**Background**

Schools, singers and bands want a cheap headless tambourine: a hoop without a skin, with one row of jingles and a place to hold it. It is shaken, twisted or struck on the rim against the free hand. Shops sell it at about €18. The maker produces consumer goods in plastic and sheet metal.

**Goals**

- 30,000 a year, at a factory cost of €4 or less.
- A bright sound from a light shake as well as from a blow.
- At least 12 jingles.
- A grip for a whole adult hand: at least 100 mm along its inner side, and 18 to 25 mm thick.
- Solid gloss red that does not flake or rub off.

**Constraints**

- The hoop is the trade's 8-inch size: 203 mm outside diameter, ±2 mm.
- Over everything, it fits a carton space of 260 x 260 x 45 mm.
- Mass: 220 g or less.
- It bears a palm's blow of 100 N on the rim opposite the grip.
- It comes through a 1 m fall, taken as 150 N on the edge that lands first, without losing a part or showing damage.
- Whatever holds the jingles stays in under a 90 N pull.
- Sweat and damp bags must not rust it.
- Assembly is by hand, with simple nests and presses. There is no paint line, and tools must pay for themselves in the first year.

# The design

**How much hoop the hand leaves for jingles**

The diameter is fixed, so I start by sharing out the circumference. A hand needs 100 mm along the inner side of the grip. I put that side at radius 80 mm and let the grip run 43.5° each way from its middle. That is 121 mm along the arc, or about 110 mm between its rounded ends.

Seven stations at 40° pitch leave 120° between the last two, which clears the grip. Each station holds two discs, so I have 14 jingles. Six stations would just meet the brief, but the room is there for a seventh. Eight in the same arc would stand 34° apart and leave only about 9 mm of band between slots 50 mm long. Seven leave about 19 mm.

The discs are 40 mm across, on pins parallel to the hoop's axis at radius 96.5 mm. They stand out beyond the hoop, so the carton has to hold about 231 x 218 mm.

**The band beside the slots**

A bent wooden hoop would need seven slots cut and 14 holes drilled in every piece. At €4 I want those to come out of a mould. I choose ABS: it is coloured right through, so it needs no paint, and it takes cement well. Polypropylene is cheaper but hard to glue.

I size the band for the 100 N blow and the 150 N fall. In a ring pressed across its diameter, the moment under the load is 0.32 x 100 N x 99 mm, about 3,170 N·mm. At the foot of the nearest boss, 6 mm away, it is about 2,850 N·mm. There the section is two strips, each 13.3 mm wide and 5.16 mm thick on average, with a modulus of 118 mm³. The stress is 24 MPa in the blow and about 36 MPa in the fall, and ABS yields at 40 to 45 MPa. A band 34 mm wide instead of 39 mm would reach about 44 MPa in the fall, so I keep 39 mm.

The wall is 5.5 mm in the middle plane and thins to 5 mm at the rims with draft. Cooling time goes with the square of thickness, so a 4.5 mm wall would save a third of it, and about 13 g. But it would reach 37 MPa in the blow and about 56 MPa in the fall, well past yield. I pay for the thicker wall, which still leaves only a thin margin in the fall, and that only if both strips share the load.

**Holding discs that must stay loose**

Each slot has a boss on either side, inside the band, and a pin passes through both. Screws and nuts would add parts, and shaking could loosen them. A plain barbed pin goes in with one stroke of a hand press.

The gap between the bosses is 12.0 mm. A pair of discs is 5.4 mm high, which leaves 6.6 mm of travel. The discs' holes are 3.5 mm on a 2.3 mm pin, so they slide, spin and rock.

In a fall, one disc can push on the middle of the pin. Taken as simply supported, the pin sees 150 N x 12 mm / 4 = 450 N·mm on a modulus of 1.19 mm³, or 377 MPa. Annealed 304 stainless yields at about 230 MPa, so I order hard-drawn wire with a 600 MPa proof stress.

The bore is 2.28 mm beside the slot, so the plain shank is only snug and puts little steady strain on the boss. Two rolled barbs in each boss, raised to 2.5 mm, do the holding. Together they bear on about 3.1 mm² of plastic. At 40 MPa that is 125 N, against the 90 N pull.

The discs are 0.5 mm strip of 430 stainless steel. Bronze costs more, and plated steel rusts where the plating wears through. Each disc has a low dome, a narrow brim on which it meets its partner, and an edge that sweeps away, so the two edges stand 3.6 mm apart and can ring.

**A thick grip without thick plastic**

The hand wants about 21 mm of thickness. Moulded solid, that would take some 15 times as long to cool as the 5.5 mm band. Coring it from the inner side in one piece with the hoop would need a core that withdraws toward the hoop's centre, on top of the slides that the slots need. I make the grip a second moulding in a plain two-part tool, and pay with a cemented joint.

The hoop stays closed without the grip. Its back carries a raised tongue, 30 mm wide, that locates the grip and closes the bottom of its pockets. Three grooves outside leave a 3 mm web; without them the back would be 8.2 mm thick.

A blow flexes the hoop and tries to peel the grip's ends off. So a hook crosses each end of the tongue. Both stand along the direction in which the grip goes on, so it drops over them without a snap. Seen from the band beneath, each leans about 37° outward and holds the grip's end down. Beyond the hooks the grip stands up to 0.6 mm clear and takes no cement, so the band can move there.

**Tools**

The frame's mould parts in the middle plane and opens along the axis. Seven slides, one for each slot, would be dear. Three do the work, and some slot ends lean to follow their slide. A fourth forms the grooves. Core pins form all 14 bores, so nothing is drilled. The grip's tool opens along its pockets.

The discs are pierced, blanked at their developed size and formed, with no trimming. The pins are headed, pointed and rolled like ring-shank nails. No finished parts are bought, only resin, strip, wire and cement.

**Assembly**

1. Wet the tongue and hooks with gap-filling ABS cement, press the grip outward over them and let it set.
2. Lay the frame in a nest with the lower bosses supported.
3. Slide a pair of discs, brim to brim, into a slot from outside.
4. Press the pin through to a fixed stop, so that the head seats without squeezing the slot. Repeat for the other six.
5. Shake, inspect and pack.

**Check against the brief**

- Hoop diameter: met, 203.2 mm against 201 to 205 mm.
- Carton space: met, about 231 x 218 x 40.2 mm over discs and pin heads, in 260 x 260 x 45 mm.
- Mass: met by calculation as drawn, about 213 g of the 220 g allowed, of which the discs are about 70 g.
- Jingles: met, 14 against at least 12.
- Grip: met, about 110 mm between the rounded ends (at least 100) and 21.2 mm thick (18 to 25).
- Colour: met, as the ABS is coloured right through. The gloss needs polished moulds, and is to be judged on the first mouldings.
- Rust: to be tested with sweat. Both steels are stainless, but salt can stain 430.
- 100 N blow: to be tested. The 24 MPa is before any concentration at the boss, and a blow on one side of a slot loads that strip more: if it took the whole blow, it would reach 48 MPa. That is past yield, so I must work out how the strips share an off-centre blow, and thicken them if it still passes 40 MPa.
- 1 m fall: to be tested. The same sum at 150 N is 4,275 N·mm / 118 mm³, or about 36 MPa, if both strips beside the slot share the load, and before any concentration at the boss. That is under yield, but a concentration of only 1.1 brings it to 40 MPa, and one strip alone would see 72 MPa, so the plastic may whiten or crack at the boss blends. Thicker strips and larger blends are needed before release, and the mass limit leaves 7 g for them. The bending of the disc that lands first is not worked out yet. Whether every part stays on, and the blends stay unmarked, is to be tested.
- 90 N pull: to be tested. The 125 N is before the plastic relaxes, and counts on the near bore closing again after the far barbs have passed. If the hold drops below 90 N, each boss needs a third barb, and a shallower bore mouth to make room for it.
- Sound: to be tested by ear. The long travel gives a harder clash but a later answer to fast strokes.
- Hand assembly without paint: met, with one cemented joint and seven press strokes.
- Cost and payback of the tools: not costed. The self-coloured resin, cored bores, three slot slides and nail-like pins serve it, but the €4, the payback and the 30,000 a year all wait on tool prices, moulding cycles and assembly times.

Other weak spots remain. A disc has 3 to 5 mm to each slot end on the centreline, least where an end leans, but the ends are round, so one pressed against a slot wall and sideways can brush there. Smaller corner radii at the slot ends would clear it, and have yet to be drawn. The plastic is thicker than the band's wall at the bosses and where the back's ribs meet the hooks, and may sink slightly. The cemented joint needs drop and beating tests.

design.py (build123d, millimetres) builds the pieces and their assembly, and ends with product, the parts list, where each made piece names the folder of its shop programs. Its other words: bodies: what moves as one, the first standing still; joins: how the copies of a body hold; joints: a tree, each at 0 in the pose drawn; stops: copies that meet at the end of a range; order: each copy with the way it comes from, and how far; show: about six seconds of the product at work; stands: false if it is held, hung or bolted down; yearly: how many are made in a year; spec: the ratings, loads, sizes and flows of such a product.

FILE: design.py
"""Headless tambourine: a moulded ABS hoop, a cored grip hooked and cemented into it, and seven pairs of jingles on barbed pins."""
from itertools import pairwise
from math import copysign, cos, radians, sin, sqrt, tan

from build123d import *


# Band. The hoop's axis is z, the pin heads lie at +z and the grip at -y.
HOOP_R = 8 * 25.4 / 2
BAND_W = 39
BAND_WALL = 5.5  # in the middle plane, where the mould parts; a fall needs it
BAND_R = HOOP_R - BAND_WALL
BAND_DRAFT = 0.75  # enough on polished steel, and it leaves the strips beside the slots thick
BAND_SLOPE = tan(radians(BAND_DRAFT))
RIM_FILLET = 0.8
DRAFT = 1
SLOPE = tan(radians(DRAFT))
BAND_END = 38.5  # degrees from the middle of the grip to each shoulder
SHOULDER_FILLET = 1.5

# Stations
STATIONS, PITCH = 7, 40
STATION_ANGLES = [90 + PITCH * (k - STATIONS // 2) for k in range(STATIONS)]
PIN_CIRCLE_R = 96.5
BOSS_D = 8  # in the middle plane
BOSS_BLEND = 2.5  # into the band, where the strips beside a slot bend most
SLOT_L, SLOT_W = 50.2, 12.5  # the length halfway through the wall, the width at the outer face
SLOT_DEPTH, SLOT_DRAFT = 9.5, 1.5
MOUTH_D, MOUTH_DEPTH = 3, 7  # each bore opens toward its rim, to lead the pin in and stiffen the core pin
LAND_L = 2.8  # only this length next to the slot is parallel; the rest has draft

# Back: the narrower, grooved length of the hoop between the shoulders, which carries the grip
BACK_R, BACK_W, BACK_FILLET = 101.2, 33.6, 3.3
SEAM_R = 96.5  # the ledge along each flank, where the grip ends
TONGUE_R, TONGUE_W, TONGUE_END = 93, 30, 39.8  # it locates the grip and floors its pockets
TONGUE_FILLET, TONGUE_BLEND = 0.6, 4  # its edges lead the grip on, and its ends ramp down and blend into the band
RAMP_Y = BAND_R * cos(radians(TONGUE_END))
HOOK_X, HOOK_T, HOOK_TIP_R = 55.5, 3.2, 89.5  # a hook across each end of the tongue leans over the band and holds the fins down
HOOK_DRAFT, HOOK_FILLET = 3, 1  # both hooks stand along y, the way that the grip goes on
WEB_T = 3  # between the pockets and the grooves
RIB_OFFSET = 4.5  # two ribs run along the back, and two along the grip
GROOVES_W, GROOVE_RIB, GROOVE_END = 25.5, 3, 33.5  # they run on unbroken under the grip's middle
RUN_OUT_R = 10  # from there their floors sweep out to the shoulders, and leave the band's full wall under the ramps
GROOVE_FILLET = 0.8

# Grip: a moulding of its own, which meets the hoop at the seam along each flank
GRIP_END = 43.5  # degrees from its middle to each end
GRIP_W, GRIP_R = 34, 80
GRIP_CROWN_R, GRIP_FILLET = 26, 9
GRIP_NOSE_R, GRIP_NOSE_FILLET = 45, 5
FLANK_SLOPE = tan(radians(1.5))  # the draft of its flanks, and of the tongue's
GRIP_PLAY = 0.1  # it seats on top of the tongue, and the cement fills this gap elsewhere
NOSE_PLAY = 0.6  # beyond the hooks it stands clear and uncemented, so the band flexes freely under its noses
# Each column of pockets: from x, to x, width over its three rows, rib between the rows.
POCKETS = [(1.2, 19, 29, 2.5), (24.5, 39, 26, 3.5), (45, 70, 26, 3.5)]
POCKET_FILLET = 1
CROSS_RIBS = [(before[1] + after[0]) / 2 for before, after in pairwise(POCKETS)]  # x of the broad ones
SPOT_D, SPOT_DEPTH = 4, 0.3  # an ejector pin leaves a shallow round spot wherever they cross the long ribs
CORING_T, CORING_W, CORING_CAP, CORING_FILLET = 2.6, 27, 2.2, 0.8  # the broad cross ribs are cored from below

# Jingle: a low dome, a narrow brim, and a rim that sweeps up almost to the crown's height
JINGLE_D, JINGLE_HOLE_D = 40, 3.5
JINGLE_T = 0.5
CROWN_R, DOME_R, BRIM_R = 6.5, 13, 16.5
DOME_H, DOME_FILLET = 2.2, 8
FLARE_H, FLARE_FILLET = 1.8, 6
DIMPLES, DIMPLE_CIRCLE_R = 3, 14.2
DIMPLE_BALL_R, DIMPLE_H, DIMPLE_FILLET = 2, 0.7, 1.5

# Pin: a ring-shank nail of hard-drawn wire
PIN_D = 2.3
PIN_L = 35  # its point stays inside the far boss
POINT_L, POINT_D = 3, 0.6  # it finds the discs' holes and the far bore
HEAD_D, HEAD_H, HEAD_EDGE = 5.2, 1.2, 0.5
NECK_FILLET = 0.2
BORE_D = PIN_D - 0.02  # cored to size; the plain shank is only snug, to spare the boss, and the barbs hold the pin
BARBS, BARB_PITCH = 2, 2  # sawtooth rings in each boss: the ramp spreads the bore, and it closes behind the square back
BARBS_FROM = (9, 27)  # below the head; the shank is smooth across the slot
BARB_BACKS = [-start - k * BARB_PITCH for start in BARBS_FROM for k in range(BARBS)]
BARB_ROOT_D, BARB_CREST_D = 2.1, 2.5  # rolling raises the crests, which sink into the plastic; they are drawn flush
BARB_GROOVE_L = BARB_PITCH * (PIN_D - BARB_ROOT_D) / (BARB_CREST_D - BARB_ROOT_D)

# Each pair hangs on its pin, and slides between the two bosses.
BOSS_GAP = SLOT_W - 2 * (HOOP_R - PIN_CIRCLE_R + BOSS_D / 2) * tan(radians(SLOT_DRAFT))
JINGLE_H = DOME_H + JINGLE_T
TRAVEL = BOSS_GAP - 2 * JINGLE_H
HANG = (JINGLE_HOLE_D - PIN_D) / 2
RESTS = [0, 0.5, 0.5, 1, 1, 0, 0]

ON_BASE = (Align.CENTER, Align.CENTER, Align.MIN)


def radial_plane(angle):
    """A plane through the hoop's axis, so many degrees from the grip's middle: x is the radius, y the axis."""
    return Plane.XZ.rotated((0, 0, angle - 90))


def stations():
    return PolarLocations(PIN_CIRCLE_R, STATIONS, STATION_ANGLES[0], PITCH * STATIONS)


def rows(width, rib):
    """The middle and the width of each of the three rows that two long ribs leave."""
    inner, outer = RIB_OFFSET - rib / 2, RIB_OFFSET + rib / 2
    return [(0, 2 * inner), *((side * (width / 2 + outer) / 2, width / 2 - outer) for side in (1, -1))]


def band():
    """The hoop from shoulder to shoulder, with a boss blended into it at each station."""
    gap = 2 * HOOP_R * tan(radians(BAND_END))
    with BuildPart() as part:
        with BuildSketch() as plan:
            with Locations(Rot(0, 0, -90)):
                Circle(HOOP_R)
                Circle(BAND_R, mode=Mode.SUBTRACT)
            Polygon((0, 0), (-gap, -2 * HOOP_R), (gap, -2 * HOOP_R), align=None, mode=Mode.SUBTRACT)
            fillet(plan.vertices(), SHOULDER_FILLET)
            with stations():
                Circle(BOSS_D / 2)
            fillet(plan.vertices(Select.LAST), BOSS_BLEND)
        extrude(amount=BAND_W / 2)
        draft(part.faces().sort_by(Axis.Z)[1:-1], Plane.XY, BAND_DRAFT)
        fillet(part.faces().sort_by(Axis.Z)[-1].edges(), RIM_FILLET)
        mirror(about=Plane.XY)
    return part.part


def bore():
    """The hole through both bosses of a station."""
    rim, step, land = BAND_W / 2, BAND_W / 2 - MOUTH_DEPTH, SLOT_W / 2 + LAND_L
    cone = step - (MOUTH_D - BORE_D)
    with BuildPart() as part:
        with BuildSketch(Plane.XZ):
            Polygon((0, 0), (BORE_D / 2, 0), (BORE_D / 2, land), (BORE_D / 2 + BAND_SLOPE * (cone - land), cone),
                    (MOUTH_D / 2 - SLOPE * MOUTH_DEPTH, step), (MOUTH_D / 2, rim), (0, rim), align=None)
            mirror(about=Plane.XZ)
        revolve(axis=Axis.Z)
    return part.part


def draw_angle(angle):
    """The mould's slides draw along x and y: the way of the one that forms the slot at this station."""
    return 90 * round(angle / 90)


def slot(angle, outside=0):
    """The slot at a station, from inside its boss to so far outside the band."""
    skew = draw_angle(angle) - angle
    mid_wall = sqrt((HOOP_R - BAND_WALL / 2) ** 2 - (SLOT_L / 2) ** 2)
    with BuildPart() as part:
        for depth in (HOOP_R - SLOT_DEPTH, HOOP_R + outside):
            wider = 2 * (depth - HOOP_R) * tan(radians(SLOT_DRAFT))
            lean = (depth - mid_wall) * tan(radians(skew))  # one end's wall leans to follow its slide
            with BuildSketch(Plane.YZ.offset(depth)):
                with Locations((lean / 2, 0)):
                    SlotOverall(SLOT_L + wider + lean * copysign(1, skew), SLOT_W + wider)
        loft(ruled=True)
    return part.part.rotate(Axis.Z, angle)


def over_tongue(play):
    """The hoop's opening, seen along its axis: the tongue's top, and at each end a hook and a ramp down to the band."""
    reach = 2 * BAND_WALL
    with BuildSketch() as hooks:
        with Locations((HOOK_X, -RAMP_Y), (-HOOK_X, -RAMP_Y)):
            Trapezoid(HOOK_T + 2 * play + 2 * reach * tan(radians(HOOK_DRAFT)), 2 * reach, 90 - HOOK_DRAFT)
        Circle(HOOK_TIP_R - play, mode=Mode.SUBTRACT)
    with BuildSketch() as opening:
        with Locations(Rot(0, 0, 90)):
            Circle(BAND_R)
            split(bisect_by=Plane.XZ.offset(RAMP_Y), keep=Keep.BOTTOM)
            fillet(opening.vertices().group_by(Axis.Y)[0], TONGUE_BLEND)
            Circle(TONGUE_R)
        add(hooks.sketch, mode=Mode.SUBTRACT)
        fillet(opening.vertices(Select.LAST), HOOK_FILLET)
    return opening.sketch


def tongue(play=0):
    """The raised middle of the back's inner face, drafted both ways like the band. With play: its channel in the grip."""
    half_w, reach = TONGUE_W / 2 + play, 2 * HOOP_R * tan(radians(GRIP_END))
    with BuildPart() as part:
        with BuildSketch():
            Circle(BACK_R - 1)  # its root lies in the back and the band
            Polygon((0, 0), (-reach, -2 * HOOP_R), (reach, -2 * HOOP_R), align=None, mode=Mode.INTERSECT)
            add(over_tongue(play), mode=Mode.SUBTRACT)
        extrude(amount=half_w)
        draft(part.faces().sort_by(Axis.Z)[1:-1], Plane.XY, BAND_DRAFT)
        with BuildSketch(radial_plane(180)):  # the draft of its sides
            Polygon((0, 0), (HOOP_R, 0), (HOOP_R, half_w), (0, half_w - FLANK_SLOPE * HOOP_R), align=None)
        revolve(axis=Axis.Z, mode=Mode.INTERSECT)
        fillet(part.faces().sort_by(Axis.Z)[-1].edges(), TONGUE_FILLET)
        mirror(about=Plane.XY)
    return part.part


def grooves():
    """Three grooves along the back, which run out in a radius at each end."""
    floor_r, end = TONGUE_R + WEB_T, radial_plane(-GROOVE_END)
    depth = RUN_OUT_R - 1  # past the back's outer face, but short of the run-out's axis
    with BuildPart() as part:
        with BuildSketch(end) as section:
            for middle, row_w in rows(GROOVES_W, GROOVE_RIB):
                with Locations((floor_r + depth / 2, middle)):
                    Trapezoid(row_w, depth, 90 - DRAFT, rotation=90)
            fillet(section.vertices().group_by(Axis.X)[0], GROOVE_FILLET)
        revolve(axis=Axis.Z, revolution_arc=GROOVE_END)
        revolve(section.sketch.faces(), Axis(end.from_local_coords((floor_r + RUN_OUT_R, 0)), (0, 0, 1)), 90)
        mirror(about=Plane.YZ)
    return part.part


def make_frame():
    with BuildPart() as frame:
        add(band())
        # The back closes the hoop
        with BuildSketch(radial_plane(-TONGUE_END)) as section:
            with Locations((BACK_R, 0)):
                Rectangle(BACK_R - SEAM_R, BACK_W, align=(Align.MAX, Align.CENTER))
            fillet(section.vertices().group_by(Axis.X)[-1], BACK_FILLET)
        revolve(axis=Axis.Z, revolution_arc=2 * TONGUE_END)
        add(tongue())
        add(grooves(), mode=Mode.SUBTRACT)
        with stations():
            add(bore(), mode=Mode.SUBTRACT)
        add([slot(angle) for angle in STATION_ANGLES], mode=Mode.SUBTRACT)
    return frame.part


def grip_body():
    """The grip's rounded bar, before its underside is fitted to the hoop."""
    half_w = GRIP_W / 2
    flank_r = GRIP_R + GRIP_CROWN_R - sqrt(GRIP_CROWN_R**2 - half_w**2)
    flank_z = half_w - FLANK_SLOPE * (SEAM_R - flank_r)
    with BuildPart() as part:
        with BuildSketch(radial_plane(-GRIP_END - 1)) as section:
            with BuildLine():
                ThreePointArc((flank_r, -flank_z), (GRIP_R, 0), (flank_r, flank_z))
                Polyline((flank_r, flank_z), (SEAM_R, half_w), (SEAM_R, -half_w), (flank_r, -flank_z))
            make_face()
            fillet(section.vertices().group_by(Axis.X)[0], GRIP_FILLET)
        revolve(axis=Axis.Z, revolution_arc=2 * GRIP_END + 2)
        # A rounded nose at each end
        for side in (1, -1):
            with BuildSketch(Plane.XZ.rotated((0, 0, side * GRIP_END))):
                Rectangle(GRIP_W, GRIP_W + 2)
                with Locations((-side * GRIP_NOSE_R, 0)):
                    Circle(GRIP_NOSE_R, mode=Mode.SUBTRACT)
            extrude(amount=HOOP_R, mode=Mode.SUBTRACT)
            nose = part.faces().sort_by(Axis.X, reverse=side > 0)[0]
            fillet(nose.edges().sort_by_distance((0, 0, 0))[:-1], GRIP_NOSE_FILLET)
    return part.part


def pockets():
    """The grip's pockets, all drawn toward the hoop's centre. Those at the ends run out through the noses."""
    with BuildPart() as part:
        for start, end, width, rib in POCKETS:
            with BuildSketch(Plane.XZ.offset(sqrt(GRIP_R**2 - start**2) - 8)):
                for middle, row_w in rows(width, rib):
                    with Locations(((start + end) / 2, middle), (-(start + end) / 2, middle)):
                        RectangleRounded(end - start, row_w, POCKET_FILLET)
            extrude(amount=GRIP_W, taper=DRAFT)  # right through, down to the tongue
    return part.part


def spots():
    """The round spots on the grip's crown, drawn the same way as the pockets."""
    with BuildPart() as part:
        with BuildSketch(Plane.XZ):
            for x in CROSS_RIBS:
                with GridLocations(2 * x, 2 * RIB_OFFSET, 2, 2):
                    Circle(SPOT_D / 2)
        extrude(amount=TONGUE_R)
        Torus(GRIP_R + GRIP_CROWN_R, GRIP_CROWN_R - SPOT_DEPTH, mode=Mode.SUBTRACT)
    return part.part


def band_seat(play):
    """All that lies beyond the band's inner face, with so much play."""
    seat_r = BAND_R - play
    with BuildPart() as part:
        with BuildSketch(radial_plane(-90)):
            Polygon((seat_r, 0), (2 * HOOP_R, 0), (2 * HOOP_R, BAND_W), (seat_r + BAND_SLOPE * BAND_W, BAND_W), align=None)
            mirror(about=Plane.XZ)
        revolve(axis=Axis.Z, revolution_arc=180)
    return part.part


def nose_relief():
    """The room under each nose: over the band from the shoulder on, and round the ramp from the hook on."""
    with BuildPart() as part:
        add(band_seat(NOSE_PLAY))
        split(bisect_by=Plane.YZ.offset(BAND_R * sin(radians(BAND_END))))
        with BuildSketch(Plane.XZ.offset(RAMP_Y - NOSE_PLAY)):
            with Locations((HOOK_X, 0)):
                Rectangle(GRIP_W, TONGUE_W + NOSE_PLAY, align=(Align.MIN, Align.CENTER))
        extrude(amount=2 * BAND_WALL, taper=-HOOK_DRAFT)
        mirror(about=Plane.YZ)
    return part.part


def underside():
    """All that lies under the grip: the band's inner face, the tongue, and a blade in each broad cross rib."""
    with BuildPart() as part:
        for x in CROSS_RIBS:
            with BuildSketch(Plane.XZ.offset(sqrt(BAND_R**2 - x**2))):
                with GridLocations(2 * x, 0, 2, 1):
                    RectangleRounded(CORING_T, CORING_W, CORING_FILLET)
            extrude(amount=BAND_R - GRIP_R + CORING_T, dir=(0, 1, 0), taper=DRAFT)
        Torus(GRIP_R + GRIP_CROWN_R, GRIP_CROWN_R - CORING_CAP, mode=Mode.INTERSECT)
        add(band_seat(GRIP_PLAY))
        add(nose_relief())
        add(tongue(GRIP_PLAY))
    return part.part


def make_grip():
    with BuildPart() as grip:
        add(grip_body())
        add([pockets(), spots()], mode=Mode.SUBTRACT)
        add(underside(), mode=Mode.SUBTRACT)
    return grip.part


def jingle_form(lift, base=-2):
    """All that lies under the jingle's underside (lift = 0), or under its upper face (lift = its thickness)."""
    flare_run = JINGLE_D / 2 - BRIM_R
    with BuildPart() as part:
        with BuildSketch(Plane.XZ):
            with BuildLine() as outline:
                FilletPolyline((0, DOME_H), (CROWN_R, DOME_H), (DOME_R, 0), (BRIM_R, 0), (BRIM_R + 2 * flare_run, 2 * FLARE_H),
                               radius=(DOME_FILLET, DOME_FILLET, FLARE_FILLET))
                if lift:
                    offset(amount=lift, side=Side.LEFT, closed=False)
                inner, *_, outer = (tuple(v)[:2] for v in outline.vertices().sort_by(Axis.X))
                Polyline(inner, (0, base), (outer[0], base), outer)
            make_face()
        revolve(axis=Axis.Z)
        with Locations((0, 0, DIMPLE_H - DIMPLE_BALL_R)), PolarLocations(DIMPLE_CIRCLE_R, DIMPLES):
            Sphere(DIMPLE_BALL_R + lift, arc_size1=0, align=ON_BASE)
        fillet(part.edges(Select.NEW), DIMPLE_FILLET - lift)
    return part.part


def make_jingle():
    """The brim, on which it meets its partner, lies on z = 0."""
    with BuildPart() as jingle:
        add(jingle_form(JINGLE_T))
        add(jingle_form(0), mode=Mode.SUBTRACT)
        Cylinder(JINGLE_D / 2, 2 * JINGLE_H, mode=Mode.INTERSECT)
        Hole(JINGLE_HOLE_D / 2)
    return jingle.part


def headed_pin():
    """The pin before its barbs are rolled. The head bears on z = 0, and the shank points to -z."""
    with BuildPart() as pin:
        with BuildSketch(Plane.XZ) as section:
            with BuildLine():
                Polyline((0, HEAD_H), (0, -PIN_L), (POINT_D / 2, -PIN_L), (PIN_D / 2, POINT_L - PIN_L),
                         (PIN_D / 2, 0), (HEAD_D / 2, 0), (HEAD_D / 2, HEAD_EDGE))
                TangentArc((0, HEAD_H), (HEAD_D / 2, HEAD_EDGE), tangent=(1, 0))
            make_face()
            fillet(section.vertices().filter_by_position(Axis.Y, 0, HEAD_EDGE), NECK_FILLET)
        revolve(axis=Axis.Z)
    return pin.part


def make_pin():
    with BuildPart() as pin:
        add(headed_pin())
        with BuildSketch(Plane.XZ):
            with Locations([(0, z) for z in BARB_BACKS]):
                Polygon((BARB_ROOT_D / 2, 0), (PIN_D / 2, 0), (PIN_D / 2, BARB_GROOVE_L), align=None)
        revolve(axis=Axis.Z, mode=Mode.SUBTRACT)
    return pin.part


# The hoop is held upright, grip down, with its axis along x.
HOOP = Pos(0, 0, BACK_R) * Plane.YZ.location
PINS = [HOOP * Pos(place.position) for place in stations()]
PAIRS = [pin * Pos(0, -HANG, JINGLE_H - BOSS_GAP / 2 + rest) for pin, rest in zip(PINS, RESTS)]
JINGLE_TURNS = [0, 270, 180, 90, 180, 180, 270]


def jingle_pair(k):
    """The bodies, joints and stops of one pair: each disc is loose on the pin, to slide, spin and ring."""
    far, near = f"far {k}", f"near {k}"
    far_disc, near_disc = f"Jingle-{2 * k - 1}", f"Jingle-{2 * k}"
    back, forth = -RESTS[k - 1], TRAVEL - RESTS[k - 1]
    on_pin = {"type": "turn-slide", "on": "frame", "at": list(PAIRS[k - 1].position), "axis": [1, 0, 0], "range": [back, forth], "slack": True}
    return {
        "bodies": {far: [far_disc], near: [near_disc]},
        "joints": [{"name": near, "moves": near, **on_pin, "after": {f"{far}.slide": back}},
                   {"name": far, "moves": far, **on_pin, "after": {f"{near}.slide": forth}}],
        "stops": [{"joint": f"{near}.slide", "at": forth, "between": [near_disc, "Frame-1"]},
                  {"joint": f"{near}.slide", "at": back, "between": [near_disc, far_disc]},
                  {"joint": f"{far}.slide", "at": back, "between": [far_disc, "Frame-1"]},
                  {"joint": f"{far}.slide", "at": forth, "between": [far_disc, near_disc]}],
        # The two discs go in as a pair, and a nest holds them until their pin is in
        "order": [{"put": [disc], "from": list(PINS[k - 1].position - HOOP.position), "travel": JINGLE_D} for disc in (far_disc, near_disc)],
    }


def stroke(side, slide, turn):
    """The near or the far discs fly to one end of their travel, and spin a little."""
    move = {}
    for k, rest in enumerate(RESTS, 1):
        move |= {f"{side} {k}.slide": slide - rest, f"{side} {k}.turn": turn * (-1) ** k}
    return {"move": move, "seconds": 0.25}


NUMBERS = range(1, STATIONS + 1)
ROW = [jingle_pair(k) for k in NUMBERS]

if __name__ == "__main__":
    frame, grip, jingle, pin = make_frame(), make_grip(), make_jingle(), make_pin()
    assembly = Compound(children=[
        HOOP * frame,  # Frame-1
        HOOP * grip,  # Grip-1
        *[pair * Rot(0, 0, turn) * side * jingle for pair, turn in zip(PAIRS, JINGLE_TURNS) for side in (Rot(180, 0, 0), Rot())],  # Jingle
        *[place * Pos(0, 0, BAND_W / 2) * pin for place in PINS],  # Pin
    ])

product = {
    "name": "Headless tambourine, 8 inch, single row",
    "yearly": 30000,
    "pieces": {
        "Frame": {"folder": "frame", "material": "ABS", "finish": "#c4161c plastic"},
        "Grip": {"folder": "grip", "material": "ABS", "finish": "#c4161c plastic"},
        "Jingle": {"folder": "jingle", "material": "stainless steel 430", "finish": "polished stainless steel"},
        "Pin": {"folder": "pin", "material": "stainless steel 304", "finish": "polished stainless steel"},
    },
    "bodies": {"frame": ["Frame-1", "Grip-1"], **{name: copies for s in ROW for name, copies in s["bodies"].items()}},
    "joins": [["Grip-1", "Frame-1", "glue"],  # gap-filling ABS cement, on the tongue's top and sides and round its hooks
              *[[f"Pin-{k}", "Frame-1", "press"] for k in NUMBERS]],
    "joints": [joint for s in ROW for joint in s["joints"]],
    "stops": [stop for s in ROW for stop in s["stops"]],
    "order": [{"put": ["Frame-1"]},
              {"put": ["Grip-1"], "path": [[0, 0, 15], [BAND_W, 0, 0]]},
              *[step for k, s in zip(NUMBERS, ROW) for step in (*s["order"], {"put": [f"Pin-{k}"], "from": [1, 0, 0], "travel": BAND_W})]],
    "show": [step for n in range(6) for step in (stroke("near", TRAVEL, 30 * n + 15), stroke("far", TRAVEL, -30 * n - 15),
                                                 stroke("far", 0, -30 * n - 30), stroke("near", 0, 30 * n + 30))],
    "stands": False,  # it is held by its grip
    "spec": {"size": [40, None, None], "grams": 213, "loads": [
        {"on": "Pin-4", "newtons": 90, "way": [1, 0, 0]},  # a pull on the head
        {"on": "Jingle-8", "newtons": 150, "way": [0, 0, -1]},  # a fall from 1 m onto a jingle's edge
        {"on": "Frame-1", "newtons": 100, "way": [0, 0, -1], "at": [BAND_W / 4, 0, BACK_R + HOOP_R]},  # a palm's blow opposite the grip
    ]},
}
